**Background**

We supply finished toys to a large toy brand, which reviews every supply agreement yearly. Its range lacks a ducted quadcopter with a tilting camera, for beginners who fly indoors or in calm air. They will hit walls, pick it up by the top and change batteries themselves.

**Goals**

- Hover for 5 minutes on one charge.
- Send a live 720p picture to a phone, with the view turned in flight from level to straight down.
- Hold height and place indoors with the sticks released.
- Show its position from every side in a dim room.
- Shield the blades all round from the side. If one is blocked, stop all four rotors within 0.5 s.
- Let the user change the battery without tools, and never the wrong way round.
- Let a repair shop change a motor without soldering.

**Constraints**

- Volume: 200,000 a year.
- Size: at most 150 × 130 × 55 mm, at any camera angle.
- Mass: at most 75 g with battery.
- Charging: USB-C at 5 V, within 90 minutes.
- Control: our existing 2.4 GHz handset, and a phone over Wi-Fi.
- Handling loads: 30 N from a hand on top, 30 N from a thumb on the power control, 25 N pulling on the fitted battery, 20 N as a knock on the camera from the front.
- Environment: dry air up to 35 °C.
- Motors, cell, sensors and connectors in common trade sizes, so that we can change their source between yearly reviews.

---

**Lifting 63 g on one cell**

Everything hangs on mass. My goal is 56 g, but the pieces add up to an estimated 63 g, so I size each rotor to hover with 16 g.

The first choice is the motor. Brushless motors last longer, but each needs a three-phase driver. A brushed coreless motor needs one transistor, and the 7 × 16 size is sold everywhere. I take four, driving the propellers directly.

The size limit would allow propellers of about 50 mm. For the same thrust, torque grows with diameter. I estimate 0.64 mN m in a hover at 41 mm, so 50 mm would ask 0.64 × 50/41 = 0.78 mN m of a motor rated at 0.70. I stay at 41 mm. That leaves 9 % on an estimate, so the torque in a hover has to be measured.

The winding turns 19,000 rpm per volt, which gives 60/(2π × 19,000) = 0.50 mN m per ampere. A hover at 31,500 rpm takes about 1.4 A with idling losses, and 31,500/19,000 + 1.4 × 0.72 = 2.7 V. At a duty of 0.77 the four rotors draw 4 × 1.4 × 0.77 × 3.7 = 16 W.

The motor plugs carry 2 A. That sets the peak at 38,500 rpm and (38,500/31,500)² = 1.5 times hover thrust. It needs 38,500/19,000 + 2 × 0.72 = 3.5 V at the motor, which only a fresh cell gives. At 3.7 V I estimate 1.3 times.

With 0.16 A for the light strips, 0.40 A for the video board and 0.06 A for the rest, a hover draws 4.31 + 0.62 = 4.93 A. A 450 mAh cell used to nine tenths gives 0.45 × 0.9/4.93 h = 4.9 minutes. A larger cell would add weight that these rotors can hardly spare.

**Ducts, feet and body in one frame**

The rotors stand 76 mm apart across and 54 mm fore and aft. Each ring is 56 mm outside, so front and rear rings merge. Propellers on one diagonal share a hand; otherwise the drone could not yaw. The blades end 1.9 mm inside the throat's radius and stay 1 mm below the rings' crest.

Separate motor arms would be easier to mould, but would add joints and screws. I make rings, twelve spokes, four motor pods and the body's tray as one injection moulding in PP. PP is light and bends before it breaks, and the volume justifies the mould. Walls are 0.8 mm. The pods reach down to become the landing feet, which keeps the belly 8 mm off the floor.

Each motor drops into its pod from above, is gripped by three crush ribs and stands on a ledge. A snap cap holds it down. In each duct one spoke is 3.3 mm wide and has a groove beneath for the motor's leads; the other two are 1.3 mm.

Because the feet hang on the spokes, a 30 N hand on the deck loads them all. Shared evenly, each spoke takes 2.5 N over a free length of 17.5 mm, and 5 N if the drone rocks on two feet. With both ends held, a depth of 2.2 mm would then give 5 × 17.5/2 ÷ (1.3 × 2.2²/6) = 42 MPa, which is past PP's yield. I therefore make the spokes 2.2 × √2 = 3.1 mm deep, square to their slope, all the way from pod to ring. That halves the stress to 21 MPa and costs a few tenths of a gram.

**Light out, boards hidden**

One translucent cover would show the boards and light the whole body. I split the top into an opaque canopy and two translucent ring covers, all PP. A light strip on each side runs round both ducts, with eleven lamps a ring. The ring covers may shrink differently from the frame, so their peg holes are slots, 0.5 mm longer than the pegs. Fourteen screws from below hold canopy and ring covers.

**Tilting the camera from behind**

A servo on the tilt axis would stand 15 mm out beside the pod and over a front ring. I lay a 2 g servo behind the pod instead. Its acetal pinion of 26 teeth drives a sector of a 44-tooth wheel moulded on the pod, so 90° of tilt takes 90 × 44/26 = 152° of the servo's 180°. About 5 mN m is available continuously at the pod, against 2 mN m of estimated drag from two foam washers, which keep the picture from shaking in the play.

The pod's shells are ABS with 1.1 mm walls, because window, bezel and camera module are glued in, and PP glues badly. The pod turns on 3 mm trunnions in two posts of the frame. A 20 N knock puts 10 N on each. Beside the seat, where draft has thinned the post, that gives 10 × 1.0 ÷ (1.43 × 1.67²/6) = 15 MPa.

**Boards and battery between the ducts**

The ducts leave 31.6 mm between them, so the battery pack is 29 mm wide and slides in from the rear under the tray. A door and a loose cell would put bare leads in the user's hands. The hard pack carries its own charger, fuse and USB-C socket, and two lugs stop it going in tail first. Its latch is a tongue of the case.

One circuit board would need about 1,800 mm², or 75 mm of length at 24 mm width, and only some 63 mm is free behind the servo. So a flight board lies on the tray, with a video board above it on a five-way link. A barometer holds height, and a camera looking down through the belly holds place. The front camera's flat ribbon passes over the servo to the video board. The leads of motors, light strips, servo and belly camera end in keyed plugs.

**Building and opening it**

Motors go in first, each plug leading down through the pod and up into the ring. Then come caps, light strips, belly cover and flight board; then servo, camera and video board; then button, canopy and ring covers. The propellers are pressed on last, and the closed pack slides in.

To change a motor, one pulls off its propeller, takes out 11 screws, lifts off the canopy, that side's ring cover and the video board, unplugs the motor and snaps off its cap.

**Check against the brief**

- Hover of 5 minutes: just missed on paper, at 4.9. The mass must come down from 63 g toward my 56 g; then to be tested.
- Live 720p picture: to be tested. Tilt from level to straight down: met, 90°.
- Holding height and place: to be tested.
- Seen from every side: lamps stand all round, but below the seam, so their light reaches the ring covers from beneath; brightness to be tested.
- Blades shielded from the side: met. They turn 1 mm below the rings' crest and 4 mm above their underside. Fingers can still reach them from above and below. The box and the instructions must carry a warning to keep fingers, hair and eyes away.
- Stop when blocked: set to 0.2 s; to be tested.
- Battery change without tools, one way round only: met, by the latch and the two lugs. I estimate 6 to 7 N to free the latch.
- Motor change without soldering: met; its leads end in a plug.
- 200,000 a year: the mouldings suit it; mould life and assembly time to be tested.
- Size, at most 150 × 130 × 55 mm: met. It is 132 × 112 × 45 mm with the camera level, and 115 long and 46 high as the camera swings.
- Mass: about 63 g by estimate, inside 75 g; to be weighed.
- USB-C charging within 90 minutes: 0.45 A fills the cell in an hour plus the taper; to be tested.
- Handset and phone: one 2.4 GHz aerial each; range to be tested.
- Hand on top, 30 N: 21 MPa in the spokes on two feet, against a yield of about 30 MPa for PP, and half that on a level floor; the deck is to be tested.
- Thumb on the button, 30 N: two ribs carry the board under the switch; to be tested.
- Pull on the battery, 25 N: about 10 MPa in the latch's neck; rails and catch to be tested.
- Knock on the camera, 20 N: 15 MPa in the posts; the shells are to be tested. Struck 5 mm below its axis, the pod takes 20 × 5 = 100 mN m, but the servo holds only 9 × 44/26 = 15 mN m. The drive needs a slip clutch before release.
- Air at 35 °C: the video board sheds 1.1 W under a closed canopy. I estimate 76 °C after a flight and 85 °C if left on while parked. Such processors are usually rated to 85 °C, so the controller must switch a parked drone off; to be tested.
- Trade sizes: met for cell (752035), connectors (PicoBlade, FH12, USB-C), barometer (2 × 2.5 mm) and front camera (8 × 8 mm). The light strip's lamp spacing is ours, and second sources for the motor's fast winding and the belly camera are still to be found.

Five weak spots stay open. The ducts are open to fingers above and below, since the hover has nothing to spare for the weight and drag of grilles. The buyer must be asked whether a warning is enough; if not, grilles and stronger motors are needed. Climb is gentle on a low cell until the mass comes down. Motor brushes wear, and their life is still to be measured. A propeller is held only by three flats on a 1 mm shaft, so each lot is tried on one; as PP creeps, the grip must also be tried after warm storage. The tilt drive has no slip clutch, so a knock that turns the pod within its travel goes into the servo's plastic gears.

design.py (build123d, millimetres) builds the pieces and their assembly, and ends with product, the parts list, where each made piece names the folder of its shop programs. Its other words: bodies: what moves as one, the first standing still; joins: how the copies of a body hold; joints: a tree, each at 0 in the pose drawn; after: joints that move first; holds_by: the pair that keeps a setting, or hand, or load; flexible: thin and springy; couples: gears, screws, belts and cables; cables: drawn only; order: each copy with the way it comes from, and how far; show: about six seconds of the product at work; comes_out: pulls right out; limbs: a latch, tab or flap that bends as part of its piece; yearly: how many are made in a year; spec: the ratings, loads, sizes and flows of such a product; drives: what moves each axis; tools: tool points with their payload; balances: it walks, flies, swims or balances. Part 1 of 3:

FILE: design.py
import functools
import math

from build123d import *


# The nose points to -y and the left side to +x. Heights are measured from the feet.
WALL = 1.1  # ABS mouldings
THIN = 0.8  # PP mouldings
DRAFT, SHUT_OFF = 1, 3  # degrees: of walls, and of edges along which the halves of a mould shut on each other
PLAY, RUN = 0.1, 0.15  # a side: of what is only located, and of what slides or turns

# The 1.4 tapping screws; each grips two diameters or more
SCREW, SCREW_HEAD, SHORT, LONG = 1.4, (2.7, 1.15), 4, 5
PILOT, CLEAR, BOSS, WELL = 1.1, 1.6, 3.0, 3.0
PEG = 1.3

# Rotors and guard rings
ROTOR_X, ROTOR_Y = 38, 27
THROAT = 22.2  # radius of the duct
RING = 28  # outer radius
NOTCH = 1.6  # radius between two rings
BELL = 4.5  # width of the bell mouth
TRAY = 19.6  # underside of the frame
FLOOR = TRAY + THIN
WAIST = 21.3  # the duct is narrowest here
SEAM = 24  # between the frame and the covers
LIP = 24.3  # foot of the bell mouth
CREST = 28.2
RING_ROUND = 1.4  # outer shoulder
RING_TUCK = 0.6  # the outer wall draws in by this much toward the seam
RING_LAND, RING_SLOPE = 0.7, 42  # of the frame's outer wall
DIFFUSER_END = 136  # angles round a ring run from outward toward its own end of the drone
DIFFUSER_ROOT = 24.5  # where a diffuser meets the canopy's wing
RING_SCREWS, RING_PEGS, STUB_SCREW = (-42, 60), (10, 108), 147
RING_PITCH = 25.6  # radius of screws and pegs
WING_SCREW, WING_PEG = 29, 19.5
STUB = [(10, 42.7), (19, 46.75)]  # the web that runs from a ring's end to the body
PIP_X, PIP, PIP_HIGH = 40.3, 4, 1.2  # a dome under each wing
STUD, STUD_END = 3.4, SEAM + 2 * SCREW - LONG
PEG_TOP, PEG_HOLE_TOP, PILOT_TOP, PILOT_POINT = 26.2, 26.8, 27.3, 0.6
PEG_SLOT, RING_CLEAR = 1.8, 1.7  # a diffuser's peg slots point to the middle between its rings, so that it may shrink more or less than the frame; the screws' holes leave some room too
STRIP_R = THROAT + THIN + PLAY  # the light strips stand against the ducts' walls
STRIP, STRIP_ENDS = (0.2, 3.5), (130, -68)
LAMP, LAMP_Z, LAMP_ANGLES = (0.7, 1.6, 0.8), 23.1, range(-50, 125, 17)  # 0603 lamps, between the bosses

# Motors, pods, spokes and caps
MOTOR_D, MOTOR_L, MOTOR_NOSE = 7, 16, 2.5
SHAFT, SHAFT_OUT = 1.0, 5
MOTOR_TOP = 20.2
MOTOR_SEAT = MOTOR_TOP - MOTOR_L
MOTOR_GRIP, MOTOR_RIB, MOTOR_RIB_TOP = 0.16, 0.7, 16  # at half their height, three crush ribs close this much under the can's diameter
POD, POD_SPIGOT, POD_SHOULDER, POD_TOP, POD_FOOT = 4.7, 4.35, 16.5, 18.4, 2.6
FOOT = 1.9  # radius of the landing foot
WIDE_SPOKE = -120  # its angle round the ring
SPOKE_TURNS, BARB_TURNS = (0, 120, 240), (60, 180, 300)  # from the wide spoke
SPOKE_WIDE, SPOKE_THIN, SPOKE_DEEP = 3.3, 1.3, 3.4  # the depth is upright; square to the slope it is 3.1
SPOKE_AT_POD, SPOKE_AT_RING = 15.6, 23  # height of a spoke's top
WIRE_GROOVE, WIRE_HOLE = 1.6, 26  # width, and the radius at which the leads pass inside
NIBS, NIB, NIB_GAP = (11.5, 18.5), 0.8, 1.1  # two pairs of nibs pinch the leads in the groove
PLUG_WAY, PLUG_WAY_POD, PLUG_WAY_WING = 3.2, (2.4, 8), (23.2, 28)  # a motor's plug passes: width; radius and top in the pod; radii in the wing
POD_SLOT = (3.1, SPOKE_AT_POD - SPOKE_DEEP - 0.2)  # a slot under each spoke: the radius of its back, and its top
BARB, BARB_WIDE, BARB_CREST = 5.75, 2.7, (14.9, 15.45)
CAP, CAP_SKIRT, CAP_HOLE = 5.2, 16.7, 4.4
CAP_BORE = [(MOTOR_D / 2 + 0.02, MOTOR_TOP), (MOTOR_D / 2 + 0.02, POD_TOP + 0.9), (POD_SPIGOT - 0.07, POD_TOP + 0.05), (POD_SPIGOT - 0.02, CAP_SKIRT)]
CAP_WINDOW, CAP_SILL = 3.0, 18.6
LOOP, LOOP_WIDE, LOOP_WINDOW, LOOP_BAR, LOOP_TOP = 5.95, 4.7, BARB_WIDE + 2 * RUN, 1.0, 19.6
LOOP_PRELOAD = 0.25  # a loop stays bent out by this much on its barb's 45 degree underside, and so draws the cap down on the can
BAR_SLOPE = 0.3  # the bar's catch slopes as the barb does; it clicks in 0.3 before the cap seats
BAR_TOP = BARB_CREST[0] - (BARB - CAP - LOOP_PRELOAD) + BAR_SLOPE
CATCH = BAR_TOP - BAR_SLOPE
CAP_LEAN = math.tan(math.radians(SHUT_OFF))  # skirt and loops lean in from the catch up to the pod's top
CAP_HEM, CAP_NECK = (CAP - (z - CATCH) * CAP_LEAN for z in (CAP_SKIRT, POD_TOP))

# Propellers: a blade's rows are radius, leading edge (across, high), trailing edge (across, high) and thickness
HUB, HUB_NECK = 3.25, 1.9
HUB_BOTTOM, HUB_SKIRT, HUB_SHOULDER, HUB_TIP = 21.4, 23, 27.1, 29.3
HUB_POINT, HUB_DIMPLE = 0.8, (0.5, 0.15)  # the gate lies in a dimple: its radius and depth
HUB_BORE, HUB_GRIP = 1.2, SHAFT - 0.04  # three flats in the bore are crushed by the shaft, so the hub is hardly stretched
BLADE = [(1.4, -0.7, 26.6, 2.1, 24.6, 1.0), (3.6, -1.0, 26.8, 3.2, 24.1, 0.9), (6.5, -1.6, 26.9, 4.3, 23.9, 0.85), (9.5, -1.9, 26.9, 4.6, 24.1, 0.8),
         (13, -2.1, 26.8, 4.0, 24.8, 0.8), (16.5, -2.0, 26.7, 2.8, 25.6, 0.8), (19.2, -1.8, 26.55, 1.5, 26.0, 0.75),
         (20.3, -1.2, 26.45, 0.4, 26.2, 0.75)]
BLADE_EDGE = 0.5  # blunt edges
CAMBER = 0.09  # of the chord
BLADE_ANGLES = [26.5, -32.5, -24.5, 23.5]
CLOCKWISE, ANTICLOCKWISE = (1, 2), (0, 3)

# Canopy
DECK = [(-58.2, 18, 1), (-58, 26, 1), (-57.6, 34, 1), (-56.8, 39, 1), (-54.8, 42.6, 1), (-51, 44.4, 0.9), (-45, 45, 0.7), (-36, 45.1, 0.5), (-24, 45, 0.2), (-12, 44.1, 0),
        (0, 42.2, 0), (16, 39.3, 0), (34, 35.8, 0), (52, 31.2, 0)]  # y and z along the middle, and the share of the nose's sweep
CROWN, NOSE_SWEEP = 0.013, 0.04  # the deck falls, and the nose draws back, by these times x squared
FLANK = [(-60, 12.2, 11.7), (-47, 13.8, 11.9), (-38, 15.0, 11.7), (-27, 15.6, 11.0), (-12, 16.5, 9.8), (0, 16.3, 8.6),
         (16, 14.8, 6.9), (34, 12.6, 5.1), (51, 10.7, 3.4)]  # y, and half the width at the seam and at FLANK_TOP
FLANK_TOP = 46
HAUNCH = [(-1, 18.8, 27.2, 20.5), (6, 18.0, 30.2, 20.5), (14, 15.9, 31.9, 18.6), (23, 13.6, 32.7, 16.0), (32, 11.7, 33.2, 15.0),
          (41, 10.2, 32.6, 16.2), (50, 9.2, 30.3, 18.0)]  # y, the ledge's edge in x and z, half the width at the seam
TAIL = [(26, 36.5), (7.7, 47.8)]  # the rear corner's chamfer in plan
TAIL_LEAN = 8
BEVEL = [10.6, 10.6, 10.6, 10.6, 10.6, 10.7, 10.8, 11.1, 11.6, 11.9]  # a band along each cheek: the x at which it leaves the deck, row by row
BEVEL_FALL, BEVEL_SWEEP = 1.2, 1.1
CHIN = [(-48.8, SEAM), (-52.8, 25.2), (-53.7, 26.2), (-54.7, 31.5)]  # the cheeks tuck in under their tips
SLOT, SLOT_END, SLOT_LIP = 9.15, -36.7, 42.4  # the camera's slot: half its width, its rear edge, and the foot of the lip there
LIP_THICK, ARCH_ROUND = 1.9, 3  # the lip bears a hand on the deck, and runs into the cheeks by this radius
GROOVE_Y, GROOVE_END, GROOVE, GROOVE_DEEP = -12, 31.5, 0.35, 0.2
CREASE_Y, CREASE_TOP, CHEEK_SEAM = -44.9, 31.5, [(-46.8, 30.5), (-49.5, 29), (-57, 29)]  # grooves in each cheek: up from the ring's stub, and from there to the tip
TICK_X, TICK_Y, TICK = 4.1, -14, (0.7, 3)
BUTTON_Y, BUTTON, BUTTON_ROUND = 27.9, (10, 14.4), 4.4
BUTTON_TOP, BUTTON_LEAN = 38.3, -10.5
BUTTON_RIM = 0.1  # the rim stands this much over the button, so a flat hand doesn't press it
BUTTON_FLANGE, COLLAR = 33.2, 33.6  # the flange floats under the collar, so the switch is never held down
BUTTON_SOCKET = (3.7, 5.6)  # inside and outside
BUTTON_PINS, BUTTON_PIN_END = [(x, BUTTON_Y + 5.2) for x in (-4, 4)], 23  # they run in the flight board, and clock the button

# The frame's tray: its outline at the seam and underneath
TRAY_TOP = [(SLOT - 1, -49.3), (12.6, -49.3), (13.6, -47.6), (15, -38), (16, 42.6), TAIL[1]]
TRAY_BOTTOM = [(SLOT - 1, -45), (11.2, -44), (12.6, -42.5), (14.5, -37), (14.5, 42), (8, 47.5)]
TRAY_WINDOWS = [((0, 13), (19, 24, 3)), ((0, 37), (17, 12, 3)), ((-2.8, -9.2), (8, 5, 2)), ((-4.3, -19.9), (7.8, 5.4, 1))]  # place, and size with corner radius
TRAY_RIB, SWITCH_RIBS = 0.9, 2.6  # two ribs, this far apart, carry the board under the switch

# Camera pod, about its tilt axis
TILT_Y, TILT_Z, TILT = -46, 33, 90
POD_HALF, POD_FLAT = (8.8, 9.2), (5.4, 5.9)  # an octagon: half its width and height, half its top and half its side
POD_FRONT, POD_FACE, POD_LENS = -7.5, -8.8, -11.2
BARREL, BEZEL, WINDOW, WINDOW_THICK = 8.1, 7, 5.9, 1
LENS_FLOOR = -9.8
GATE_X, GATE_STUD = 6.5, (0.8, 0.3)  # the bezel is gated on a stud on its back: place, diameter and height
GATE_POCKET = (1, 1.6, 0.9)  # it takes the stud with a vestige of 0.5: width, length and depth
PANEL, PANEL_TOP, PANEL_FRONT, PANEL_REAR = 4.4, 10.2, -6.4, 7.4
TRUNNION, TRUNNION_END = 3, 11.6
POST_X, POST, POST_TOP = 10.55, (1.6, 6), TILT_Z + 1.2
SEAT = TRUNNION / 2 + PLAY  # the posts are the bearings, and a rib in each cheek closes them
WASHER = (6, 1.5)  # a foam washer on each trunnion is squeezed by 30 % against its post; its drag of about 2 mN m holds the pod still in the play
CHEEK_NOTCH = WASHER[0] / 2 + 2 * RUN
LUG_X, LUG_Y, LUG_Z, OVERRUN = (-8, -6.2), 11.3, (-2.5, -0.7), 0.2  # stops lie a degree beyond both ends of the tilt
POD_SCREWS, POD_WELL = [(5.8, 5.2), (-5.8, -5.2)], 1.2  # x and z
RIBBON_Z, RIBBON_WINDOW = -1.5, (3.3, -6.5, 7)  # where the 6 wide ribbon leaves the module; half the width, sill and top of its window
MODULE_SIDE, MODULE_BASE, MODULE_BARREL, MODULE_LENS, MODULE_DEEP = 8, 2.6, 7, 5, 4.4  # both camera modules

# Tilt drive: a 2 g servo turns the pod's sector through 1.69 to 1, which leaves 14 of its 180 degrees at each end for trim
MODULE, SECTOR_TEETH, PINION_TEETH, BACKLASH = 0.5, 44, 26, 0.12
MESH_ANGLE, SECTOR_COUNT = 10, 13
SECTOR_FIRST = MESH_ANGLE - (SECTOR_COUNT - 1.5) * 360 / SECTOR_TEETH
SECTOR_X, PINION_X = (6.2, 8), (6, 8.2)
CENTRES = MODULE * (SECTOR_TEETH + PINION_TEETH) / 2
SERVO_Y, SERVO_Z = TILT_Y + CENTRES * math.cos(math.radians(MESH_ANGLE)), TILT_Z + CENTRES * math.sin(math.radians(MESH_ANGLE))
SERVO_WIDE, SERVO_LONG, SERVO_X, SERVO_COVER = 8.2, 16, (-10.4, 3), 4.5  # it lies on its side, with the output at its front end
SERVO_EAR, SERVO_EAR_X, SERVO_HOLES = (3.4, 6), (-0.6, 0.4), 19.5
SERVO_FRONT, SERVO_TOP, SERVO_BOTTOM = SERVO_Y - SERVO_WIDE / 2, SERVO_Z + SERVO_WIDE / 2, SERVO_Z - SERVO_WIDE / 2
SERVO_MIDDLE = SERVO_FRONT + SERVO_LONG / 2
SERVO_SCREWS = [SERVO_MIDDLE + s * SERVO_HOLES / 2 for s in (-1, 1)]
SPLINE, SPLINE_ROOT, SPLINE_TEETH, SPLINE_END = 3.4, 2.9, 15, 7.2  # the servo's serrations
PINION_SCREW, PINION_SCREW_HEAD, SPLINE_THREAD = (1.6, 5), (3.2, 1.3), 4.6
PAD, PAD_SQUEEZED, RIBBON_PAD_AT = (7, 4, 3), 2.1, (-2.5, -22)  # foam over the ribbon on the servo, and on the flow camera

# Boards and what stands on them
BOARD = 0.8
FLIGHT_Z, FLIGHT_Y, FLIGHT_HALF, FLIGHT_WAIST = 24, (-12.6, 35.2), 12, (10.2, -1)
FLIGHT_TONGUE = ((-7.55, 0.1), -17)  # it carries the flow camera's socket
FLIGHT_SCREWS = [(-9.4, -3.5), (9.4, -3.5), (-7.6, BUTTON_Y), (7.6, BUTTON_Y)]
VIDEO_Z, VIDEO_Y, VIDEO_HALF, VIDEO_EARS = 33.6, (-13.1, 18.5), (11.5, 9.4), (7.2, -16.5)  # its tail reaches to the button, and its copper sheds the processor's heat
VIDEO_SCREWS = [(-9.4, -14.5), (9.4, -14.5)]
CHARGE_Z, CHARGE_Y, CHARGE_HALF, CHARGE_TONGUE = 11.9, (-10.8, 3.2), 11.5, (6.4, -1.2)  # its pins are clipped to 0.4, since the latch rises under it
FLIGHT_TOP, VIDEO_TOP, CHARGE_TOP = FLIGHT_Z + BOARD, VIDEO_Z + BOARD, CHARGE_Z + BOARD
SWITCH, SWITCH_BODY, SWITCH_PLUNGER, SWITCH_HIGH, SWITCH_TRAVEL = 6, 3.5, 3.5, 9.5, 0.25
PIN_PITCH, SOCKET, SOCKET_SHIFT, PLUG_TOP = 1.25, (3, 3.2, 4.2), 0.45, 5.4  # Molex PicoBlade: length beyond the pins, width and height
SOCKET_X, SOCKET_Y = 7.3, (2.2, 7.6, 13)  # front motor, light strip and rear motor, on each side
SERVO_SOCKET_AT, FLOW_SOCKET_AT, BAROMETER_AT = (-2.2, 2.8), (-3.75, -14.6), (0, -3)
LINK_AT, LINK_PINS, LINK_PITCH, LINK_BASE = (2.6, 1.8), 5, 1.27, 4.2
RIBBON_SOCKET, RIBBON_SOCKET_Y, RIBBON_END = (16.1, 5.6, 2), 1.8, 12.5  # Hirose FH12, 24 ways; the ribbon widens to its stiffened end
RADIO_AERIAL_AT, RADIO_AERIAL_TURN, VIDEO_AERIAL_AT = (-11, -7.4), 176, (10.3, -8.2)
AERIAL, AERIAL_RISE, AERIAL_RUN = 0.6, 3.5, 27.5
BAROMETER, BAROMETER_FOAM, FOAM_CUP, PAD_ROUND = (2.5, 2, 0.95), (4.4, 3), (0.5, 2.2), 1  # the barometer hangs under the board, and its foam stands in a cup on the tray
LEAD, THIN_LEAD, CELL_LEAD, RIBBON_THICK = 0.6, 0.5, 1.0, 0.12

# Battery pack and belly
PACK_HALF, PACK_Y, PACK_CORNER = 14.5, (-12, 47.5), (8, 42)
BELLY, PACK_RIM, PACK_ROUND = 9, 16.5, 2.6
PACK_SCREWS = [(-8.3, 0.6), (8.3, 0.6), (-5, 44.5), (5, 44.5)]
LID_TOP, LID_HAT, LID_RAIL, LID_WELL = 19.4, 11.5, 13.5, 17.8  # the lid's top plate runs between the rails' walls all the way in
HOOKS, HOOK_LONG, HOOK_DEEP = (-7, 7.5, 22, 36.5), 6.8, 2
LEAD_IN, RAMP = 1.2, (1.6, 0.6)  # in plan, on the lid's front corners and the hooks; length and height of the ramps on hooks and rails
KEY_Y = (41.2, 42.2)  # a lug in each of the lid's grooves meets the first hook if the pack is offered tail first
LABEL, LABEL_Y = (17, 34, 0.1), 22.5  # a recess in the lid
LATCH, LATCH_ROOT, LATCH_TIP, LATCH_SLIT, LATCH_LIFT = 10, -2.2, -16, 1, 5.2
LATCH_THICK, LATCH_NECK, LATCH_PLATE = 1.6, 1.6, 4.5  # the tongue roots in a plate as thick as itself, which runs this far back; 6 to 7 N on the pad free it
LATCH_HOOK_Y, LATCH_CATCH, LATCH_OVER = -14.3, 0.7, 0.25  # the hook goes this deep into the belly's floor, and its neck this far over it
GRIP_Y, GRIP_PITCH, GRIP_POCKETS, GRIP_HIGH, THUMB_BAR_Y = -7, 2.9, 3, 0.35, 40.5
GUARD, GUARD_HIGH = 1.3, 0.7  # a rim round the latch's pad, and higher than it
CHARGE_RIB_Y, CHARGE_LEDGE_Y = (-6.5, -5.6), (-10.2, -1.2)
CELL, CELL_Y, CELL_CUSHION = (20, 37, 7.5), 4, (14, 24, 2)
CELL_PADS, CELL_PAD_Y = (4.8, 1.9, -0.6), 0.6  # plus, minus and thermistor
CELL_OUTLETS = [(-5, 16.9), (-4.4, 15.85), (-3.8, 14.9)]  # x and z at which their leads leave the cell
BLADES_AT, BLADE_PITCH, CONTACT, CONTACT_END = (6, -8.2), 2.5, (0.5, 4), 16.9
BLADE_BLOCK, BLADE_SOCKET_TOP = (6.2, 5), 19.2
BLADE_SOCKET_AT = (BLADES_AT[0], BLADES_AT[1] + 0.4)  # the latch clicks before the blades bottom
CHARGE_LAMP_AT = (1, -7.2)
USB_AT, USB, USB_HIGH = (-5.2, -8.6), (8.94, 3.26), 6.5  # USB Type-C receptacle
BELLY_END, BELLY_KNEE, BELLY_NOSE, BELLY_RECESS = PACK_Y[0] - 2 * PLAY, -24.5, -35.8, (8.5, -26.5, 17.6)
BELLY_SCREWS, BELLY_TABS = [(-5, -31.5), (5, -31.5)], (12, -17.5)
FLOW_Y, FLOW_PAD_Y, FLOW_RIB_Y, FLOW_BIGHT_Y = -20.4, -22.5, -23.4, -29.2
FLOW_BACK = BELLY + THIN + MODULE_DEEP

BASE, HANGING = (Align.CENTER, Align.CENTER, Align.MIN), (Align.CENTER, Align.CENTER, Align.MAX)
ROTORS = [(sx, sy) for sy in (-1, 1) for sx in (1, -1)]  # front left, front right, rear left, rear right


def level(z):
    return Plane.XY.offset(z)


def across(y):
    """The upright plane at y; its normal points to the nose."""
    return Plane.XZ.offset(-y)


def on_ring(sx, sy, radius, angle):
    """A place in plan about the rotor on side sx and end sy."""
    return (sx * (ROTOR_X + radius * math.cos(math.radians(angle))), sy * (ROTOR_Y + radius * math.sin(math.radians(angle))))


def ring_places(angles, sides=(1, -1)):
    return [on_ring(sx, sy, RING_PITCH, angle) for sx, sy in ROTORS if sx in sides for angle in angles]


def pod_place(sx, sy):
    """A pod's place: its own +x runs along the wide spoke."""
    x, y = on_ring(sx, sy, 1, WIDE_SPOKE)
    return Location((sx * ROTOR_X, sy * ROTOR_Y), math.degrees(math.atan2(y - sy * ROTOR_Y, x - sx * ROTOR_X)))


def both_sides(points):
    """An outline from its left half."""
    return [*points, *[(-x, y) for x, y in reversed(points)]]


def slab(x, y, z):
    """A block between two x, two y and two z."""
    return Solid.make_box(x[1] - x[0], y[1] - y[0], z[1] - z[0], Plane((x[0], y[0], z[0])))


def boss(d, root, tip, draft=DRAFT):
    """A round post along z, d across at its tip."""
    wide = d / 2 + abs(tip - root) * math.tan(math.radians(draft))
    return Solid.make_cone(wide, d / 2, abs(tip - root), Plane((0, 0, root), z_dir=(0, 0, tip - root)))


def bore(d, mouth, end, lead=0.25, point=0):
    """A hole along z with a lead-in at its mouth. Its end may taper over the length point."""
    way = math.copysign(1, end - mouth)
    outline = [(0, mouth), (d / 2 + lead, mouth), (d / 2, mouth + way * lead), (d / 2, end - way * point), *[(d / 4, end)] * bool(point), (0, end)]
    return Solid.revolve(Face(Wire.make_polygon([(r, 0, z) for r, z in outline])), 360, Axis.Z)


def stub_plan(inset):
    return [(STUB[0][0], ROTOR_Y - 1), (STUB[1][0], ROTOR_Y - 1), *[(x, y - inset) for x, y in reversed(STUB)]]


def spoke_top(radius):
    return SPOKE_AT_POD + (SPOKE_AT_RING - SPOKE_AT_POD) * (radius - POD) / (THROAT - POD)


# ---------------------------------------------------------------- canopy, diffusers and button

def wing_height(x, y, inset):
    """The bell mouths, and the blend that sweeps from their crests up the flanks."""
    middle = math.exp(-(y / 15) ** 2)
    out = x - (13.7 - (y + 15) ** 2 / 1200)
    blend = (3.2 + 5.8 * middle) / (1 + math.exp((out + 0.3 * inset) / (1.2 + middle)))
    radius = math.hypot(x - ROTOR_X, abs(y) - ROTOR_Y) - 0.65 * inset
    return LIP - inset + (CREST - LIP + blend) * (1 - max(1 - (radius - THROAT) / BELL, 0) ** 2)


@functools.cache
def deck_body(inset):
    """All that lies under the crowned deck and behind the nose."""
    with BuildPart() as deck:
        for x in (-22, 0, 22):
            line = [(y + share * (NOSE_SWEEP * x * x + 1.3 * inset), z - CROWN * x * x - 1.02 * inset) for y, z, share in DECK]
            with BuildSketch(Plane.YZ.offset(x)):
                with BuildLine():
                    Spline(line)
                    Polyline(line[-1], (line[-1][0], line[0][1]), line[0])
                make_face()
        loft()
    return deck.part


def bevel_body(inset):
    """What the band along the left cheek takes off."""
    with BuildPart() as bevel:
        for x in (SLOT - 1, FLANK[1][1] + 1):
            line = [(y + share * (NOSE_SWEEP * edge ** 2 + BEVEL_SWEEP * (x - edge + 1.35 * inset)), z - CROWN * edge ** 2 - BEVEL_FALL * (x - edge + 1.35 * inset))
                    for (y, z, share), edge in zip(DECK, BEVEL)]
            with BuildSketch(Plane.YZ.offset(x)):
                with BuildLine():
                    Spline(line)
                    Polyline(line[-1], (line[-1][0], 60), (-70, 60), (-70, line[0][1]), line[0])
                make_face()
        loft(ruled=True)
    return bevel.part


@functools.cache
def hull_body(inset):
    """The canopy's middle: flanks and haunches under the deck. With inset, the room inside it."""
    with BuildPart() as hull:
        for z in (SEAM - 2, FLANK_TOP):
            side = [(foot + (top - foot) * (z - SEAM) / (FLANK_TOP - SEAM) - 1.05 * inset, y) for y, foot, top in FLANK]
            with BuildSketch(level(z)):
                with BuildLine():
                    Spline(side)
                    Line((0, side[0][1]), side[0])
                    Line((0, side[-1][1]), side[-1])
                    mirror(about=Plane.YZ)
                make_face()
        loft(ruled=True)
        add(deck_body(inset), mode=Mode.INTERSECT)
        bevel = bevel_body(inset)
        add([bevel, bevel.mirror(Plane.YZ)], mode=Mode.SUBTRACT)
        for y, x, z, foot in HAUNCH:
            with BuildSketch(across(y)) as section:
                Polygon(both_sides([(foot + 0.3 - 1.15 * inset, SEAM - 1), (x - 0.75 * inset, z - inset)]), align=None)
                fillet(section.vertices().group_by(Axis.Y)[-1], 1.1 - 0.6 * inset)
        loft()
        with BuildSketch(level(SEAM - inset / 2)):
            Polygon(both_sides([(TAIL[0][0], -70), *TAIL]), align=None)
            if inset:
                offset(amount=-0.95 * inset, kind=Kind.INTERSECTION)
        extrude(amount=FLANK_TOP - SEAM, taper=TAIL_LEAN, mode=Mode.INTERSECT)
    return hull.part


@functools.cache
def wing_body(inset):
    """The left wing: the inner arcs of two bell mouths, blended into the flank."""
    with BuildPart() as wing:
        for y in [1.6 * k for k in range(-32, 33)]:
            line = [(x, wing_height(x, y, inset)) for x in [9.5 + 0.8 * k for k in range(21)]]
            with BuildSketch(across(y)):
                with BuildLine():
                    add(Edge.make_spline(line, parameters=list(range(len(line)))))
                    Polyline(line[-1], (line[-1][0], -30), (line[0][0], -30), line[0])
                make_face()
        loft()
        with BuildSketch(level(SEAM - inset / 2)):
            with Locations((ROTOR_X, ROTOR_Y)):
                Circle(RING - RING_TUCK / 2 - inset)
            Rectangle(DIFFUSER_ROOT, ROTOR_Y, align=(Align.MIN, Align.MIN))
            Polygon(stub_plan(1.1 * inset), align=None)
            with Locations(Location((ROTOR_X, ROTOR_Y), DIFFUSER_END) * Pos(THROAT - 5, inset)):
                Rectangle(20, 20, align=(Align.MIN, Align.MAX), mode=Mode.SUBTRACT)
            with Locations((ROTOR_X, ROTOR_Y)):
                Circle(THROAT + PLAY, mode=Mode.SUBTRACT)
            with Locations((10.4, 0)):
                Rectangle(DIFFUSER_ROOT - inset - 10.4, 50, align=(Align.MIN, Align.MIN), mode=Mode.INTERSECT)
            mirror(about=Plane.XZ)
        extrude(amount=FLANK_TOP - SEAM, dir=(0, 0, 1), taper=0.6, mode=Mode.INTERSECT)
        ends = wing.edges().filter_by(GeomType.BSPLINE).filter_by_position(Axis.X, STUB[0][0] + 2, STUB[1][0] - 3).sort_by(Axis.Y)
        fillet([ends[0], ends[-1]], RING_ROUND - 0.9 * inset)
    return wing.part


@functools.cache
def slot_body(more):
    """The camera's slot between the cheeks, with its draft. Under the lip its rear leans more."""
    with BuildPart() as slot:
        with BuildSketch(level(SEAM - 1)) as plan:
            with Locations((0, SLOT_END + more)):
                Rectangle(2 * (SLOT + more), 30, align=(Align.CENTER, Align.MAX))
            fillet(plan.vertices().group_by(Axis.Y)[-1], 0.6 + more)
        extrude(amount=FLANK_TOP + 2 - SEAM)
        draft(slot.faces().sort_by(Axis.Z)[1:-1], level(SEAM), -0.6)
        split(bisect_by=Plane(Location((0, SLOT_END + more + RUN, SLOT_LIP), (90 - SHUT_OFF, 0, 0))), keep=Keep.TOP)
    return slot.part


@functools.cache
def notch_body():
    """The cheeks' inner walls clear the posts and washers."""
    lean, drop = math.radians(SHUT_OFF), TILT_Z - SEAM + 1
    with BuildPart() as notch:
        with BuildSketch(Plane.YZ):
            with Locations((TILT_Y, TILT_Z)):
                Circle(CHEEK_NOTCH)
                Polygon(both_sides([(CHEEK_NOTCH / math.cos(lean) + drop * math.tan(lean), -drop), (CHEEK_NOTCH * math.cos(lean), CHEEK_NOTCH * math.sin(lean))]), align=None)
        extrude(amount=SLOT + THIN + 0.5, both=True)
    return notch.part


@functools.cache
def chin_body():
    """What lies under the cheeks' tips."""
    with BuildPart() as chin:
        with BuildSketch(Plane.YZ):
            Polygon([*CHIN, (DECK[0][0], CHIN[-1][1]), (DECK[0][0] - 1, SEAM - 1), (CHIN[0][0], SEAM - 1)], align=None)
        extrude(amount=FLANK[1][1] + 2, both=True)
    return chin.part


def button_face(drop):
    """The plane of the button's top, which leans with the deck."""
    return Plane(Location((0, BUTTON_Y, BUTTON_TOP - drop), (BUTTON_LEAN, 0, 0)))


def button_plan(more):
    with BuildSketch() as plan:
        with Locations((0, BUTTON_Y)):
            RectangleRounded(BUTTON[0] + 2 * more, BUTTON[1] + 2 * more, BUTTON_ROUND + more)
    return plan.sketch


@functools.cache
def button_body(more, bottom, drop, angle=DRAFT):
    """The button's outline, larger by more, from a level up to its leaning top."""
    with BuildPart() as plug:
        with BuildSketch(level(bottom)):
            add(button_plan(more))
        extrude(amount=FLANK_TOP - bottom)
        draft(plug.faces().sort_by(Axis.Z)[1:-1], level(BUTTON_TOP), angle)
        split(bisect_by=button_face(drop), keep=Keep.BOTTOM)
    return plug.part


@functools.cache
def make_canopy():
    with BuildPart() as room:
        add([hull_body(THIN), wing_body(THIN), wing_body(THIN).mirror(Plane.YZ)])
        with BuildPart(mode=Mode.SUBTRACT):  # the cheeks' inner walls and the lip between them
            add(slot_body(THIN))
            with BuildSketch(level(SLOT_LIP - ARCH_ROUND - 0.5)):
                with Locations((0, SLOT_END + LIP_THICK)):
                    Rectangle(2 * (SLOT + THIN - PLAY), 2 * LIP_THICK, align=(Align.CENTER, Align.MAX))
            extrude(amount=FLANK_TOP + ARCH_ROUND - SLOT_LIP, taper=-0.6)
            with BuildSketch(across(SLOT_END)) as arch:
                Polygon(both_sides([(SLOT - RUN, SEAM - 2), (SLOT - RUN, SLOT_LIP)]), align=None)
                fillet(arch.vertices().group_by(Axis.Y)[-1], ARCH_ROUND)
            extrude(amount=3, both=True, mode=Mode.SUBTRACT)
        with Locations(ring_places([STUB_SCREW]) + [(WING_PEG, 0), (-WING_PEG, 0)]):
            add(boss(BOSS + 0.2, 34, SEAM - 1), mode=Mode.SUBTRACT)
        with BuildSketch(level(SERVO_TOP + PAD_SQUEEZED)):  # a rib that presses the ribbon's pad
            with Locations(RIBBON_PAD_AT):
                Rectangle(PAD[0] - 1, TRAY_RIB)
        extrude(amount=5, taper=-DRAFT, mode=Mode.SUBTRACT)
        with BuildSketch(level(TILT_Z + SEAT)):  # keepers over the trunnions
            with Locations(both_sides([(TRUNNION_END, TILT_Y)])):
                Rectangle(4, TRAY_RIB)
        extrude(amount=FLANK_TOP - TILT_Z, taper=-0.5, mode=Mode.SUBTRACT)
        add(button_body(1.25, COLLAR, -2, -DRAFT), mode=Mode.SUBTRACT)  # the button's collar
    with BuildPart() as canopy:
        add(hull_body(0))
        with BuildPart(mode=Mode.SUBTRACT):  # the grooves in the cheeks, so shallow that they strip from the mould
            with BuildSketch(Plane.YZ):
                Polygon([(CREASE_Y, SEAM), (CREASE_Y + GROOVE / 2, CREASE_TOP), (CREASE_Y - GROOVE / 2, CREASE_TOP), (CREASE_Y - GROOVE, SEAM)], align=None)
                Polygon([*[(y, z + GROOVE / 2) for y, z in CHEEK_SEAM], *[(y, z - GROOVE / 2) for y, z in reversed(CHEEK_SEAM)]], align=None)
            extrude(amount=20, both=True)
            add(hull_body(GROOVE_DEEP / 2), mode=Mode.SUBTRACT)
        add([wing_body(0), wing_body(0).mirror(Plane.YZ)])
        with BuildPart(mode=Mode.SUBTRACT):  # the groove across the deck
            add(slab((-20, 20), (GROOVE_Y - GROOVE / 2, GROOVE_Y + GROOVE / 2), (GROOVE_END, FLANK_TOP)))
            add(hull_body(GROOVE_DEEP), mode=Mode.SUBTRACT)
        add([slot_body(0), chin_body()], mode=Mode.SUBTRACT)
        add(room.part, mode=Mode.SUBTRACT)
        with BuildPart() as rim:
            add(button_body(1.05, COLLAR, -BUTTON_RIM, 3))
            split(bisect_by=button_face(2), keep=Keep.TOP)
            fillet(rim.faces().sort_by(Axis.Z)[-1].edges(), 0.4)
        add(button_body(RUN, COLLAR - 1, -2), mode=Mode.SUBTRACT)
        with BuildSketch(level(COLLAR)):  # the collar's lead-in
            add(button_plan(RUN + 0.55))
        extrude(amount=0.8, taper=40, mode=Mode.SUBTRACT)
        with BuildSketch(level(SLOT_LIP)):  # two ticks, which vent the barometer
            with Locations((TICK_X, TICK_Y), (-TICK_X, TICK_Y)):
                SlotOverall(TICK[1], TICK[0], rotation=90)
        extrude(amount=4, mode=Mode.SUBTRACT)
        add(notch_body(), mode=Mode.SUBTRACT)
        with Locations(ring_places([STUB_SCREW])):
            add(bore(PILOT, SEAM, PILOT_TOP, point=PILOT_POINT), mode=Mode.SUBTRACT)
        with Locations((WING_PEG, 0), (-WING_PEG, 0)):
            add(bore(PEG + PLAY, SEAM, PEG_HOLE_TOP), mode=Mode.SUBTRACT)
    return canopy.part


def ring_plan(radius, stubs=False):
    """The left pair of rings in plan, filled in toward the body."""
    reach = RING + NOTCH
    notch = (ROTOR_X + math.sqrt(reach ** 2 - ROTOR_Y ** 2), 0)
    with BuildSketch() as plan:
        with Locations((ROTOR_X, ROTOR_Y), (ROTOR_X, -ROTOR_Y)):
            Circle(radius)
        with Locations((ROTOR_X - 10, 0)):
            Rectangle(26, 2 * ROTOR_Y)
        Polygon([(ROTOR_X, -ROTOR_Y), notch, (ROTOR_X, ROTOR_Y)], align=None)
        with Locations(notch):
            Circle(reach - radius, mode=Mode.SUBTRACT)
        if stubs:
            Polygon(stub_plan(1.1 * (RING - RING_TUCK / 2 - radius)), align=None)
            mirror(about=Plane.XZ)
    return plan.sketch


@functools.cache
def diffuser_body(inset):
    """The outer arcs of two ring tops and the bridge between them. With inset, the room inside."""
    foot, crest, throat = LIP - inset, CREST - inset + 0.02, THROAT + 0.65 * inset
    with BuildPart() as body:
        with BuildSketch(level(SEAM - inset / 2)):
            add(ring_plan(RING - (inset and RING_TUCK + 0.9 * inset)))
        extrude(amount=CREST - SEAM - inset / 2, taper=inset and DRAFT)
        if not inset:
            fillet(body.edges().filter_by(GeomType.CIRCLE).group_by(Axis.Z)[-1], RING_ROUND)
            chamfer(body.edges().filter_by(GeomType.CIRCLE).group_by(Axis.Z)[0], RING_TUCK, 2, reference=body.faces().sort_by(Axis.Z)[0])
        for y in (ROTOR_Y, -ROTOR_Y):
            with BuildSketch(Plane.XZ.shift_origin((ROTOR_X, 0, 0)).offset(-y)):
                with BuildLine():
                    Bezier((throat, foot), (throat + BELL / 2, crest), (throat + BELL, crest))
                    Polyline((throat + BELL, crest), (throat + BELL, CREST + 1), (0, CREST + 1), (0, SEAM - 2), (throat, SEAM - 2), (throat, foot))
                make_face()
            revolve(axis=Axis((ROTOR_X, y, 0), (0, 0, 1)), mode=Mode.SUBTRACT)
        end = on_ring(1, 1, RING + 6, DIFFUSER_END)
        half = [(DIFFUSER_ROOT, 14), (ROTOR_X, ROTOR_Y), end, (0, end[1])]
        with BuildSketch(level(SEAM - 2)):
            Polygon([*[(x, -y) for x, y in reversed(half)], *half], align=None)
            offset(amount=RUN + inset, kind=Kind.INTERSECTION)
        extrude(amount=8, taper=-0.6, mode=Mode.SUBTRACT)
    return body.part


def peg_slot(lead=0.25):
    """A slot along x with a lead-in. It guides a peg sideways only."""
    with BuildPart() as slot:
        for z, more in ((SEAM, lead), (SEAM + lead, 0), (PEG_TOP, 0), (PEG_HOLE_TOP, -lead)):
            with BuildSketch(level(z)):
                SlotOverall(PEG_SLOT + 2 * more, PEG + PLAY + 2 * more)
        loft(ruled=True)
    return slot.part


@functools.cache
def make_diffuser():
    screws, pegs = ring_places(RING_SCREWS, [1]) + [(WING_SCREW, 0)], ring_places(RING_PEGS, [1])
    with BuildPart() as room:
        add(diffuser_body(THIN))
        with Locations(screws + pegs):
            add(boss(BOSS, CREST, SEAM - 1), mode=Mode.SUBTRACT)
    with BuildPart() as diffuser:
        add(diffuser_body(0))
        add(room.part, mode=Mode.SUBTRACT)
        with Locations(screws):
            add(bore(PILOT, SEAM, PILOT_TOP, point=PILOT_POINT), mode=Mode.SUBTRACT)
        with Locations([Location((x, y), math.degrees(math.atan2(y, x - ROTOR_X))) for x, y in pegs]):
            add(peg_slot(), mode=Mode.SUBTRACT)
    return diffuser.part


@functools.cache
def make_button():
    plunger = FLIGHT_TOP + SWITCH_HIGH
    with BuildPart() as button:
        add(button_body(0, BUTTON_FLANGE - WALL, 0))
        fillet(button.faces().sort_by(Axis.Z)[-1].edges(), 0.4)
        with BuildSketch(level(BUTTON_FLANGE - WALL)):
            add(button_plan(1))
        extrude(amount=WALL)
        with BuildPart(mode=Mode.SUBTRACT):
            add(button_body(-WALL, BUTTON_FLANGE - WALL, WALL))
            add(Pos(0, BUTTON_Y) * boss(BUTTON_SOCKET[1], BUTTON_TOP + 1, BUTTON_FLANGE - WALL), mode=Mode.SUBTRACT)
        with Locations((0, BUTTON_Y)):  # a loose socket over the switch's plunger
            add([bore(BUTTON_SOCKET[0], BUTTON_FLANGE - WALL, plunger, 0.15), boss(2.4, plunger - 0.5, BUTTON_TOP - 1.3)], mode=Mode.SUBTRACT)
        with Locations(BUTTON_PINS):
            add([boss(PEG, BUTTON_FLANGE - WALL, BUTTON_PIN_END + 0.3, 0.5), boss(PEG - 0.5, BUTTON_PIN_END + 0.3, BUTTON_PIN_END, 40)])
    return button.part


# ---------------------------------------------------------------- frame, caps and propellers

@functools.cache
def frame_body(inset):
    """Rings, wings and tray as one solid, before the ducts are opened. With inset, the room inside."""
    bottom, knee = TRAY + inset, SEAM - RING_LAND + inset * math.tan(math.radians(RING_SLOPE / 2))
    plan = ring_plan(RING - RING_TUCK - inset, stubs=True)
    with BuildPart() as side:
        extrude(level(knee) * plan, knee - bottom, dir=(0, 0, 1), taper=RING_SLOPE)
        mirror(about=level(knee), mode=Mode.REPLACE)
        extrude(level(knee) * plan, SEAM - knee, dir=(0, 0, 1))
    with BuildPart() as body:
        for z, outline, nose in ((bottom, TRAY_BOTTOM, 0.4), (SEAM, TRAY_TOP, 1.8)):
            with BuildSketch(level(z)):
                Polygon(both_sides([(x - inset * (x > SLOT), y + inset * (nose if y < -40 else -1)) for x, y in outline]), align=None)
        loft(ruled=True)
        with BuildSketch(level(TRAY)):  # the camera's slot
            with Locations((0, SLOT_END + 0.45 + inset)):
                Rectangle(2 * (SLOT + 0.05 + inset), 30, align=(Align.CENTER, Align.MAX))
        extrude(amount=SEAM - TRAY, taper=0.7, mode=Mode.SUBTRACT)
        add([slab((-30, 30), (-ROTOR_Y, ROTOR_Y), (bottom, SEAM)), side.part, side.part.mirror(Plane.YZ)])
    return body.part


@functools.cache
def pod_body():
    """A motor pod with its three spokes; the wide one runs along +x."""
    bore_r, rib, end = MOTOR_D / 2, (MOTOR_D - MOTOR_GRIP) / 2, THROAT + 0.5
    with BuildPart() as barb:  # for a loop of the cap; it is round about the pod, as the loop's bar is
        with BuildSketch(Plane.XZ):
            Polygon([(POD - 0.3, BARB_CREST[0] - (BARB - POD + 0.3)), *[(BARB, z) for z in BARB_CREST], (POD - 0.1, POD_SHOULDER), (POD - 0.3, POD_SHOULDER)], align=None)
        revolve(axis=Axis.Z)
        add(slab((0, BARB + 1), (-BARB_WIDE / 2, BARB_WIDE / 2), (0, POD_TOP)), mode=Mode.INTERSECT)
    with BuildPart() as stave_rib:
        with BuildSketch(Plane.XZ):
            Polygon([(rib, MOTOR_SEAT - 0.3), (bore_r + 0.3, MOTOR_SEAT - 0.3), (bore_r + 0.3, MOTOR_RIB_TOP + 1.6), (rib, MOTOR_RIB_TOP)], align=None)
        extrude(amount=MOTOR_RIB / 2, both=True)
        draft([*stave_rib.faces().filter_by(Axis.Y), stave_rib.faces().sort_by(Axis.X)[0]], level((MOTOR_SEAT + MOTOR_RIB_TOP) / 2), 0.55)
    with BuildPart() as pod:
        with BuildSketch(Plane.XZ) as outline:
            Polygon([(0, 0), (FOOT - 0.1, 0), (FOOT, POD_FOOT - 0.7), (POD - 0.2, POD_FOOT), (POD, POD_SHOULDER), (POD_SPIGOT, POD_SHOULDER),
                     (POD_SPIGOT - 0.03, POD_TOP - 0.2), (POD_SPIGOT - 0.2, POD_TOP), (0, POD_TOP)], align=None)
            fillet([v for v in outline.vertices() if v.Y == 0 and v.X > 0], 1.3)
        revolve(axis=Axis.Z)
        for turn, wide in zip(SPOKE_TURNS, (SPOKE_WIDE, SPOKE_THIN, SPOKE_THIN)):
            with BuildSketch(Plane.XZ.rotated((0, 0, turn))):
                root = bore_r - 0.3
                Polygon([(root, spoke_top(root) - SPOKE_DEEP), (end, spoke_top(end) - SPOKE_DEEP), (end, spoke_top(end)), (POD, SPOKE_AT_POD), (root, SPOKE_AT_POD)], align=None)
            extrude(amount=wide / 2, both=True)
        with PolarLocations(0, len(BARB_TURNS), BARB_TURNS[0]):
            add(barb.part)
        add(pod_bore(), mode=Mode.SUBTRACT)
        with PolarLocations(0, len(BARB_TURNS), BARB_TURNS[0]):
            add(stave_rib.part)
    return pod.part


@functools.cache
def pod_slots():
    """Three slots that let the pod grip the can. They widen toward the foot, and the motor's plug comes out of the first."""
    cuts = [(turn, wide, POD_SLOT) for turn, wide in zip(SPOKE_TURNS, (WIRE_GROOVE, SPOKE_THIN - PLAY, SPOKE_THIN - PLAY))]
    with BuildPart() as slots:
        for turn, wide, (back, top) in [*cuts, (SPOKE_TURNS[0], PLUG_WAY, PLUG_WAY_POD)]:
            with BuildSketch(level(top)):
                with PolarLocations(back, 1, turn):
                    Rectangle(POD + 0.3 - back, wide, align=(Align.MIN, Align.CENTER))
            extrude(amount=top, dir=(0, 0, -1), taper=-SHUT_OFF)
    return slots.part


@functools.cache
def pod_bore():
    """The motor's seat, and the well for its leads."""
    r = MOTOR_D / 2
    with BuildPart() as seat:
        with BuildSketch(Plane.XZ):
            Polygon([(0, 1), (FOOT - 0.9, 1), (FOOT - 0.8, POD_FOOT - 0.1), (r - 0.57, POD_FOOT + 0.4), (r - 0.52, MOTOR_SEAT), (r - 0.01, MOTOR_SEAT),
                     (r + 0.16, MOTOR_RIB_TOP), (r + 0.23, POD_TOP), (0, POD_TOP)], align=None)
        revolve(axis=Axis.Z)
    return seat.part


@functools.cache
def wire_way():
    """The groove under a wide spoke with its nibs, and the hole by which the plug goes into the wing."""
    root, wall = MOTOR_D / 2 - 0.3, THROAT + THIN + 0.2
    with BuildPart() as way:
        with BuildSketch(Plane.XZ):
            Polygon([(root, 10), (WIRE_HOLE, 10), (WIRE_HOLE, spoke_top(wall) - 0.9), (wall, spoke_top(wall) - 0.9), (root, spoke_top(root) - 0.9)], align=None)
        extrude(amount=WIRE_GROOVE / 2, both=True)
        with BuildSketch(level(10)):
            with Locations([(r, s * (NIB_GAP + NIB) / 2) for r in NIBS for s in (1, -1)]):
                Circle(NIB / 2)
        extrude(amount=SEAM, mode=Mode.SUBTRACT)
        add(slab(PLUG_WAY_WING, (-PLUG_WAY / 2, PLUG_WAY / 2), (10, FLOOR)))
    return way.part


def frame_screws():
    return ring_places([*RING_SCREWS, STUB_SCREW]) + [(WING_SCREW, 0), (-WING_SCREW, 0)]


def frame_pegs():
    return ring_places(RING_PEGS) + [(WING_PEG, 0), (-WING_PEG, 0)]


@functools.cache
def duct_body():
    with BuildPart() as duct:
        with BuildSketch(Plane.XZ):
            Polygon([(0, TRAY), (THROAT + 0.2, TRAY), (THROAT, WAIST), (THROAT + 0.05, SEAM), (0, SEAM)], align=None)
        revolve(axis=Axis.Z)
    return duct.part

@functools.cache
def camera_mount():
    """The trunnions' posts, the servo's bracket and the stops of the tilt."""
    face, top = SERVO_EAR_X[1], SERVO_Z + BOSS / 2
    posts = [SERVO_MIDDLE + s * (SERVO_LONG / 2 + PLAY + BOSS / 2) for s in (-1, 1)]
    with BuildPart() as mount:
        with BuildSketch(level(SEAM)):
            with Locations(both_sides([(POST_X, TILT_Y)])):
                Rectangle(*POST)
        extrude(amount=POST_TOP - SEAM, taper=0.6)
        chamfer(mount.edges().group_by(Axis.Z)[-1].filter_by(Axis.Y).filter_by_position(Axis.X, -POST_X, POST_X), 0.6)
        with BuildSketch(Plane.YZ):
            with Locations((TILT_Y, TILT_Z)):
                Circle(SEAT)
                Polygon(both_sides([(SEAT, 0), (SEAT + 0.01, 0.6), (SEAT + 0.35, POST_TOP - TILT_Z)]), align=None)
        extrude(amount=TRUNNION_END + 1, both=True, mode=Mode.SUBTRACT)

        for y in posts:  # the servo lies between two posts, on the web that joins them, and its ears are screwed to them
            with BuildPart() as post:
                with BuildSketch(level(top)):
                    with Locations((face + BOSS / 2, y)):
                        Rectangle(BOSS, BOSS)
                extrude(amount=top - FLOOR + 0.1, dir=(0, 0, -1), taper=-0.5)
                chamfer(post.edges().group_by(Axis.Z)[-1], 0.3)
            with BuildPart() as gusset:
                with BuildSketch(across(y)):
                    Polygon([(face + 1, FLOOR - 0.1), (face + 2 * BOSS, FLOOR - 0.1), (face + 1, SERVO_BOTTOM)], align=None)
                extrude(amount=TRAY_RIB / 2, both=True)
                draft(gusset.faces().filter_by(Axis.Y), level(FLOOR), 0.6)
        with BuildSketch(level(SERVO_BOTTOM)):
            with Locations((face + BOSS / 2, SERVO_MIDDLE)):
                Rectangle(THIN, SERVO_LONG + 2)
        extrude(amount=SERVO_BOTTOM - FLOOR + 0.1, dir=(0, 0, -1), taper=-0.5)
        with Locations([Plane.YZ * Pos(y, SERVO_Z) for y in SERVO_SCREWS]):
            add(bore(PILOT, face - 0.02, face + BOSS + 0.1), mode=Mode.SUBTRACT)

        with BuildSketch(level(TILT_Z + LUG_Z[0] - OVERRUN)):  # the pod's lug comes down on a finger as it looks ahead
            with Locations((sum(LUG_X) / 2, posts[0] - BOSS / 2)):
                Rectangle(1, 2.4, align=(Align.CENTER, Align.MIN))
        extrude(amount=TILT_Z + LUG_Z[0] - OVERRUN - FLOOR + 0.1, dir=(0, 0, -1), taper=-0.5)
        with BuildSketch(level(SEAM)):  # and its underside comes against a pad as it looks down
            with Locations((face + BOSS / 2, TILT_Y + POD_HALF[1] + OVERRUN / 2)):
                Rectangle(BOSS - 1, 1, align=(Align.CENTER, Align.MIN))
        extrude(amount=3, taper=0.5)
    return mount.part


@functools.cache
def tray_fittings():
    """All else that stands on the tray or hangs under it."""
    rail, wall = PACK_RIM + THIN + RUN, LID_HAT + RUN + HOOK_DEEP
    half, high = HOOK_LONG / 2 - PLAY, LID_TOP - THIN - RUN - rail
    with BuildPart() as hook:
        with BuildSketch(Plane.YZ):
            Polygon([(-half, 0), (half, 0), (half, high - RAMP[1]), (half - RAMP[0], high), (-half, high)], align=None)
        extrude(amount=wall)
        with BuildSketch():
            Polygon([(LID_HAT + RUN, -half), (wall, -half), (wall, half), (LID_HAT + RUN + LEAD_IN, half), (LID_HAT + RUN, half - LEAD_IN)], align=None)
        extrude(amount=high, mode=Mode.INTERSECT)
    with BuildPart() as fittings:
        for places, top in ((FLIGHT_SCREWS, FLIGHT_Z), (VIDEO_SCREWS, VIDEO_Z), (BELLY_SCREWS, SEAM)):
            with Locations(places):
                add(boss(BOSS, FLOOR - 0.1, top, 0.6))
        with BuildSketch(level(FLIGHT_Z)):  # ribs under the switch, from duct to duct
            with Locations((0, BUTTON_Y)):
                with GridLocations(0, SWITCH_RIBS, 1, 2):
                    Rectangle(2 * (ROTOR_X - THROAT - THIN / 2), TRAY_RIB)
        extrude(amount=FLIGHT_Z - FLOOR + 0.1, dir=(0, 0, -1), taper=-0.5)
        with Locations(BAROMETER_AT):  # the cup for the barometer's foam
            add(boss(BAROMETER_FOAM[0] + 2 * (PLAY + THIN), FLOOR - 0.1, FLOOR + FOAM_CUP[1]))
            add(bore(BAROMETER_FOAM[0] + 2 * PLAY, FLOOR + FOAM_CUP[1], FLOOR + FOAM_CUP[0], 0.2), mode=Mode.SUBTRACT)

        with BuildSketch(level(FLOW_BACK + PAD_SQUEEZED)):  # a rib that presses the flow camera's pad
            with Locations((0, FLOW_RIB_Y)):
                Rectangle(PAD[0] - 1, THIN)
        extrude(amount=TRAY + PLAY - FLOW_BACK - PAD_SQUEEZED, taper=-0.6)

        with BuildPart() as runner:  # a rail with its hooks on each side, which the pack slides into
            with BuildSketch(Plane.YZ.offset(wall)):
                Polygon([(PACK_Y[0], rail), (PACK_CORNER[1] - RAMP[0], rail), (PACK_CORNER[1], rail + RAMP[1]), (PACK_CORNER[1], TRAY), (PACK_Y[0], TRAY)], align=None)
            extrude(amount=PACK_HALF - wall)
            with Locations([(0, y, rail) for y in HOOKS]):
                add(hook.part)
            mirror(about=Plane.YZ)
    return fittings.part


@functools.cache
def tray_openings():
    with BuildPart() as openings:
        with BuildSketch(level(TRAY)):
            with Locations(BLADES_AT):
                RectangleRounded(7.4, 6, 0.5)
            for at, size in TRAY_WINDOWS:
                with Locations(at):
                    RectangleRounded(*size)
            with Locations(both_sides([BELLY_TABS])):
                Rectangle(2.4, THIN + 2 * PLAY)
            with Locations([(s * (LID_HAT + RUN + HOOK_DEEP / 2), y) for s in (1, -1) for y in HOOKS]):
                Rectangle(HOOK_DEEP, HOOK_LONG)
        extrude(amount=THIN)
        for places, top in ((FLIGHT_SCREWS, FLIGHT_Z), (VIDEO_SCREWS, VIDEO_Z)):
            with Locations(places):
                add(bore(PILOT, top, top - 3.7))
        with Locations(BELLY_SCREWS):
            add(bore(PILOT, TRAY, SEAM - THIN))
    return openings.part


@functools.cache
def frame_room():
    """The channels in the rings, and the inside of wings and tray."""
    with BuildPart() as room:
        add(frame_body(THIN))
        with Locations([(sx * ROTOR_X, sy * ROTOR_Y, FLOOR) for sx, sy in ROTORS]):
            Cone(STRIP_R, STRIP_R - 0.04, SEAM - FLOOR, align=BASE, mode=Mode.SUBTRACT)
        with Locations(frame_screws()):
            add([boss(STUD - 0.2, TRAY, SEAM), boss(WELL + 1.2, TRAY, STUD_END + THIN)], mode=Mode.SUBTRACT)
        with Locations(frame_pegs()):
            add(boss(PEG + 0.5, TRAY, SEAM), mode=Mode.SUBTRACT)
        with BuildSketch(level(SEAM)):  # the feet of the camera's posts
            with Locations((0, TILT_Y - 1)):
                Rectangle(2 * TRUNNION_END + 0.1, POST[1] + 2.1)
        extrude(amount=SEAM - TRAY, dir=(0, 0, -1), taper=-DRAFT, mode=Mode.SUBTRACT)
    return room.part


@functools.cache
def make_frame():
    pods = [pod_place(*rotor) for rotor in ROTORS]
    with BuildPart() as peg:
        add([boss(PEG, SEAM, PEG_TOP - 0.3, 0.5), boss(PEG - 0.5, PEG_TOP - 0.3, PEG_TOP, 40)])
    with BuildPart() as screw_hole:
        add([bore(RING_CLEAR, STUD_END, SEAM, 0.1), boss(WELL, TRAY - 1, STUD_END)])
    dome = (PIP ** 2 / 4 + PIP_HIGH ** 2) / (2 * PIP_HIGH)
    with BuildPart() as frame:
        add(frame_body(0))
        with Locations([(s * PIP_X, 0, TRAY - PIP_HIGH + dome) for s in (1, -1)]):
            Sphere(dome)
        with Locations(ring_places([*RING_SCREWS, STUB_SCREW])):
            add(boss(STUD - 0.1, SEAM, STUD_END))
        add([frame_room(), *[pod * duct_body() for pod in pods]], mode=Mode.SUBTRACT)
        with Locations([(s * PIP_X, 0, TRAY - PIP_HIGH + dome) for s in (1, -1)]):
            Sphere(dome - THIN, mode=Mode.SUBTRACT)
        add([camera_mount(), tray_fittings(), *[pod * pod_body() for pod in pods], *[Pos(at) * peg.part for at in frame_pegs()]])
        add([tray_openings(), *[pod * wire_way() for pod in pods], *[Pos(at) * screw_hole.part for at in frame_screws()]], mode=Mode.SUBTRACT)
        add([pod * pod_slots() for pod in pods], mode=Mode.SUBTRACT)
    return frame.part


@functools.cache
def make_motor_cap():
    top, bar = MOTOR_TOP + THIN, BAR_TOP - LOOP_BAR
    with BuildPart() as loop:
        with BuildSketch(Plane.XZ):
            Polygon([(CAP + 0.3, bar), (LOOP, bar), (LOOP - CAP + CAP_NECK, LOOP_TOP - 1), (CAP_NECK - 0.3, LOOP_TOP + 0.3), (CAP_NECK - 0.3, POD_TOP), (CAP_NECK, POD_TOP),
                     (CAP, CATCH), (CAP, bar + 0.3)], align=None)
        revolve(axis=Axis.Z)
        with BuildSketch(Plane.YZ) as outline:
            with Locations((0, bar)):
                Trapezoid(LOOP_WIDE, 8, 90 - DRAFT, align=(Align.CENTER, Align.MIN))
            fillet(outline.vertices().group_by(Axis.Y)[0], 0.7)
            with Locations((0, bar + LOOP_BAR)):
                Trapezoid(LOOP_WINDOW, 8, 90.6, align=(Align.CENTER, Align.MIN), mode=Mode.SUBTRACT)
        extrude(amount=LOOP + 1, mode=Mode.INTERSECT)
        with BuildPart(mode=Mode.SUBTRACT):  # the sloping catch
            with Locations((0, 0, BAR_TOP)):
                Cone(CAP - BAR_SLOPE, CAP + BAR_SLOPE, 2 * BAR_SLOPE, align=HANGING)
            Box(2 * LOOP, LOOP_WINDOW, 2 * POD_TOP, mode=Mode.INTERSECT)
    with BuildPart() as cap:
        with BuildSketch(Plane.XZ) as wall:
            Polygon([(CAP_HOLE / 2, MOTOR_TOP), *CAP_BORE, (CAP_HEM, CAP_SKIRT), (CAP_NECK, POD_TOP), (CAP_NECK - 0.07, top), (CAP_HOLE / 2, top)], align=None)
            fillet(wall.vertices().group_by(Axis.Y)[-1].sort_by(Axis.X)[-1], 0.4)
        revolve(axis=Axis.Z)
        with PolarLocations(0, len(BARB_TURNS), BARB_TURNS[0]):  # the skirt is cut away behind each loop, so that its legs can spring
            add(slab((0, LOOP), (-LOOP_WIDE / 2 - 0.2, LOOP_WIDE / 2 + 0.2), (CAP_SKIRT, POD_TOP)), mode=Mode.SUBTRACT)
            add(loop.part)
        for turn in SPOKE_TURNS:  # cooling windows
            with BuildSketch(Plane.YZ.rotated((0, 0, turn)).offset(MOTOR_D / 2 - 0.1)) as window:
                with Locations((0, CAP_SILL)):
                    Trapezoid(CAP_WINDOW, 4, 90 + DRAFT, align=(Align.CENTER, Align.MIN))
                fillet(window.vertices().group_by(Axis.Y)[0], 0.8)
            extrude(amount=2, mode=Mode.SUBTRACT)
    return cap.part


@functools.cache
def blade_body():
    """A blade along +x that lifts when it turns clockwise."""
    with BuildPart() as blade:
        for radius, lead, lead_z, trail, trail_z, thick in BLADE:
            middle, half = ((lead + trail) / 2, (lead_z + trail_z) / 2 + CAMBER * (trail - lead)), BLADE_EDGE / 2
            rise = thick / 2 * math.hypot(1, (lead_z - trail_z) / (trail - lead))
            with BuildSketch(Plane.YZ.offset(radius)):
                with BuildLine():
                    back = ThreePointArc((lead, lead_z + half), (middle[0], middle[1] + rise), (trail, trail_z + half))
                    face = ThreePointArc((trail, trail_z - half), (middle[0], middle[1] - rise - 0.01), (lead, lead_z - half))
                    Line(back @ 1, face @ 0)
                    Line(face @ 1, back @ 0)
                make_face()
        loft()
    return blade.part


@functools.cache
def make_clockwise_propeller():
    with BuildPart() as propeller:
        with BuildSketch(Plane.XZ):
            with BuildLine():
                Polyline((HUB_POINT, HUB_TIP), (HUB_DIMPLE[0], HUB_TIP - HUB_DIMPLE[1]), (0, HUB_TIP - HUB_DIMPLE[1]), (0, HUB_BOTTOM), (HUB_NECK, HUB_BOTTOM),
                         (HUB_NECK + 0.05, HUB_BOTTOM + 0.7), (HUB, HUB_SKIRT), (HUB, HUB_SHOULDER))
                RadiusArc((HUB, HUB_SHOULDER), (HUB_POINT, HUB_TIP), -3.7)
            make_face()
        revolve(axis=Axis.Z)
        with PolarLocations(0, 2):
            add(blade_body())
        with BuildSketch(level(HUB_BOTTOM)):
            Circle(HUB_BORE / 2)
            RegularPolygon(HUB_GRIP / 2, 3, major_radius=False, mode=Mode.INTERSECT)
        extrude(amount=MOTOR_TOP + SHAFT_OUT - HUB_BOTTOM, mode=Mode.SUBTRACT)
        with Locations((0, 0, HUB_BOTTOM)):
            Cone(HUB_BORE / 2 + 0.2, HUB_GRIP / 2 - 0.05, 0.4, align=BASE, mode=Mode.SUBTRACT)
    return propeller.part


@functools.cache
def make_anticlockwise_propeller():
    with BuildPart() as propeller:
        add(make_clockwise_propeller())
        mirror(about=Plane.XZ, mode=Mode.REPLACE)
    return propeller.part


# ---------------------------------------------------------------- camera pod and its drive

def octagon(inset):
    (x, z), (top, side) = POD_HALF, POD_FLAT
    x, z, top, side = x - inset, z - inset, top - 0.42 * inset, side - 0.42 * inset
    return both_sides([(top, -z), (x, -side), (x, side), (top, z)])


def gear_outline(teeth, first, count):
    """Involute teeth as a face; the first one's middle lies at that angle."""
    pitch = MODULE * teeth / 2
    base, root, tip = pitch * math.cos(math.radians(20)), pitch - 1.25 * MODULE, pitch + MODULE
    unwound = lambda r: math.sqrt(max(r * r / base / base - 1, 0)) - math.acos(min(base / r, 1))
    half = lambda r: (math.pi * MODULE - BACKLASH) / 4 / pitch + unwound(pitch) - unwound(r)
    at = lambda r, k, side: Vector(r, 0).rotate(Axis.Z, first + 360 * k / teeth + side * math.degrees(half(r)))
    with BuildLine() as line:
        for k in range(count):
            for side in (-1, 1):
                ThreePointArc(at(max(root, base), k, side), at(pitch, k, side), at(tip, k, side))
                if root < base:
                    Line(at(root, k, side), at(base, k, side))
            Line(at(tip, k, -1), at(tip, k, 1))
            if k + 1 < count or count == teeth:
                Line(at(root, k, 1), at(root, k + 1, -1))
        if count < teeth:
            Polyline(at(root, count - 1, 1), at(root, count - 1, 1) * 0.5, at(root, 0, -1) * 0.5, at(root, 0, -1))
    return Face(line.wires()[0])
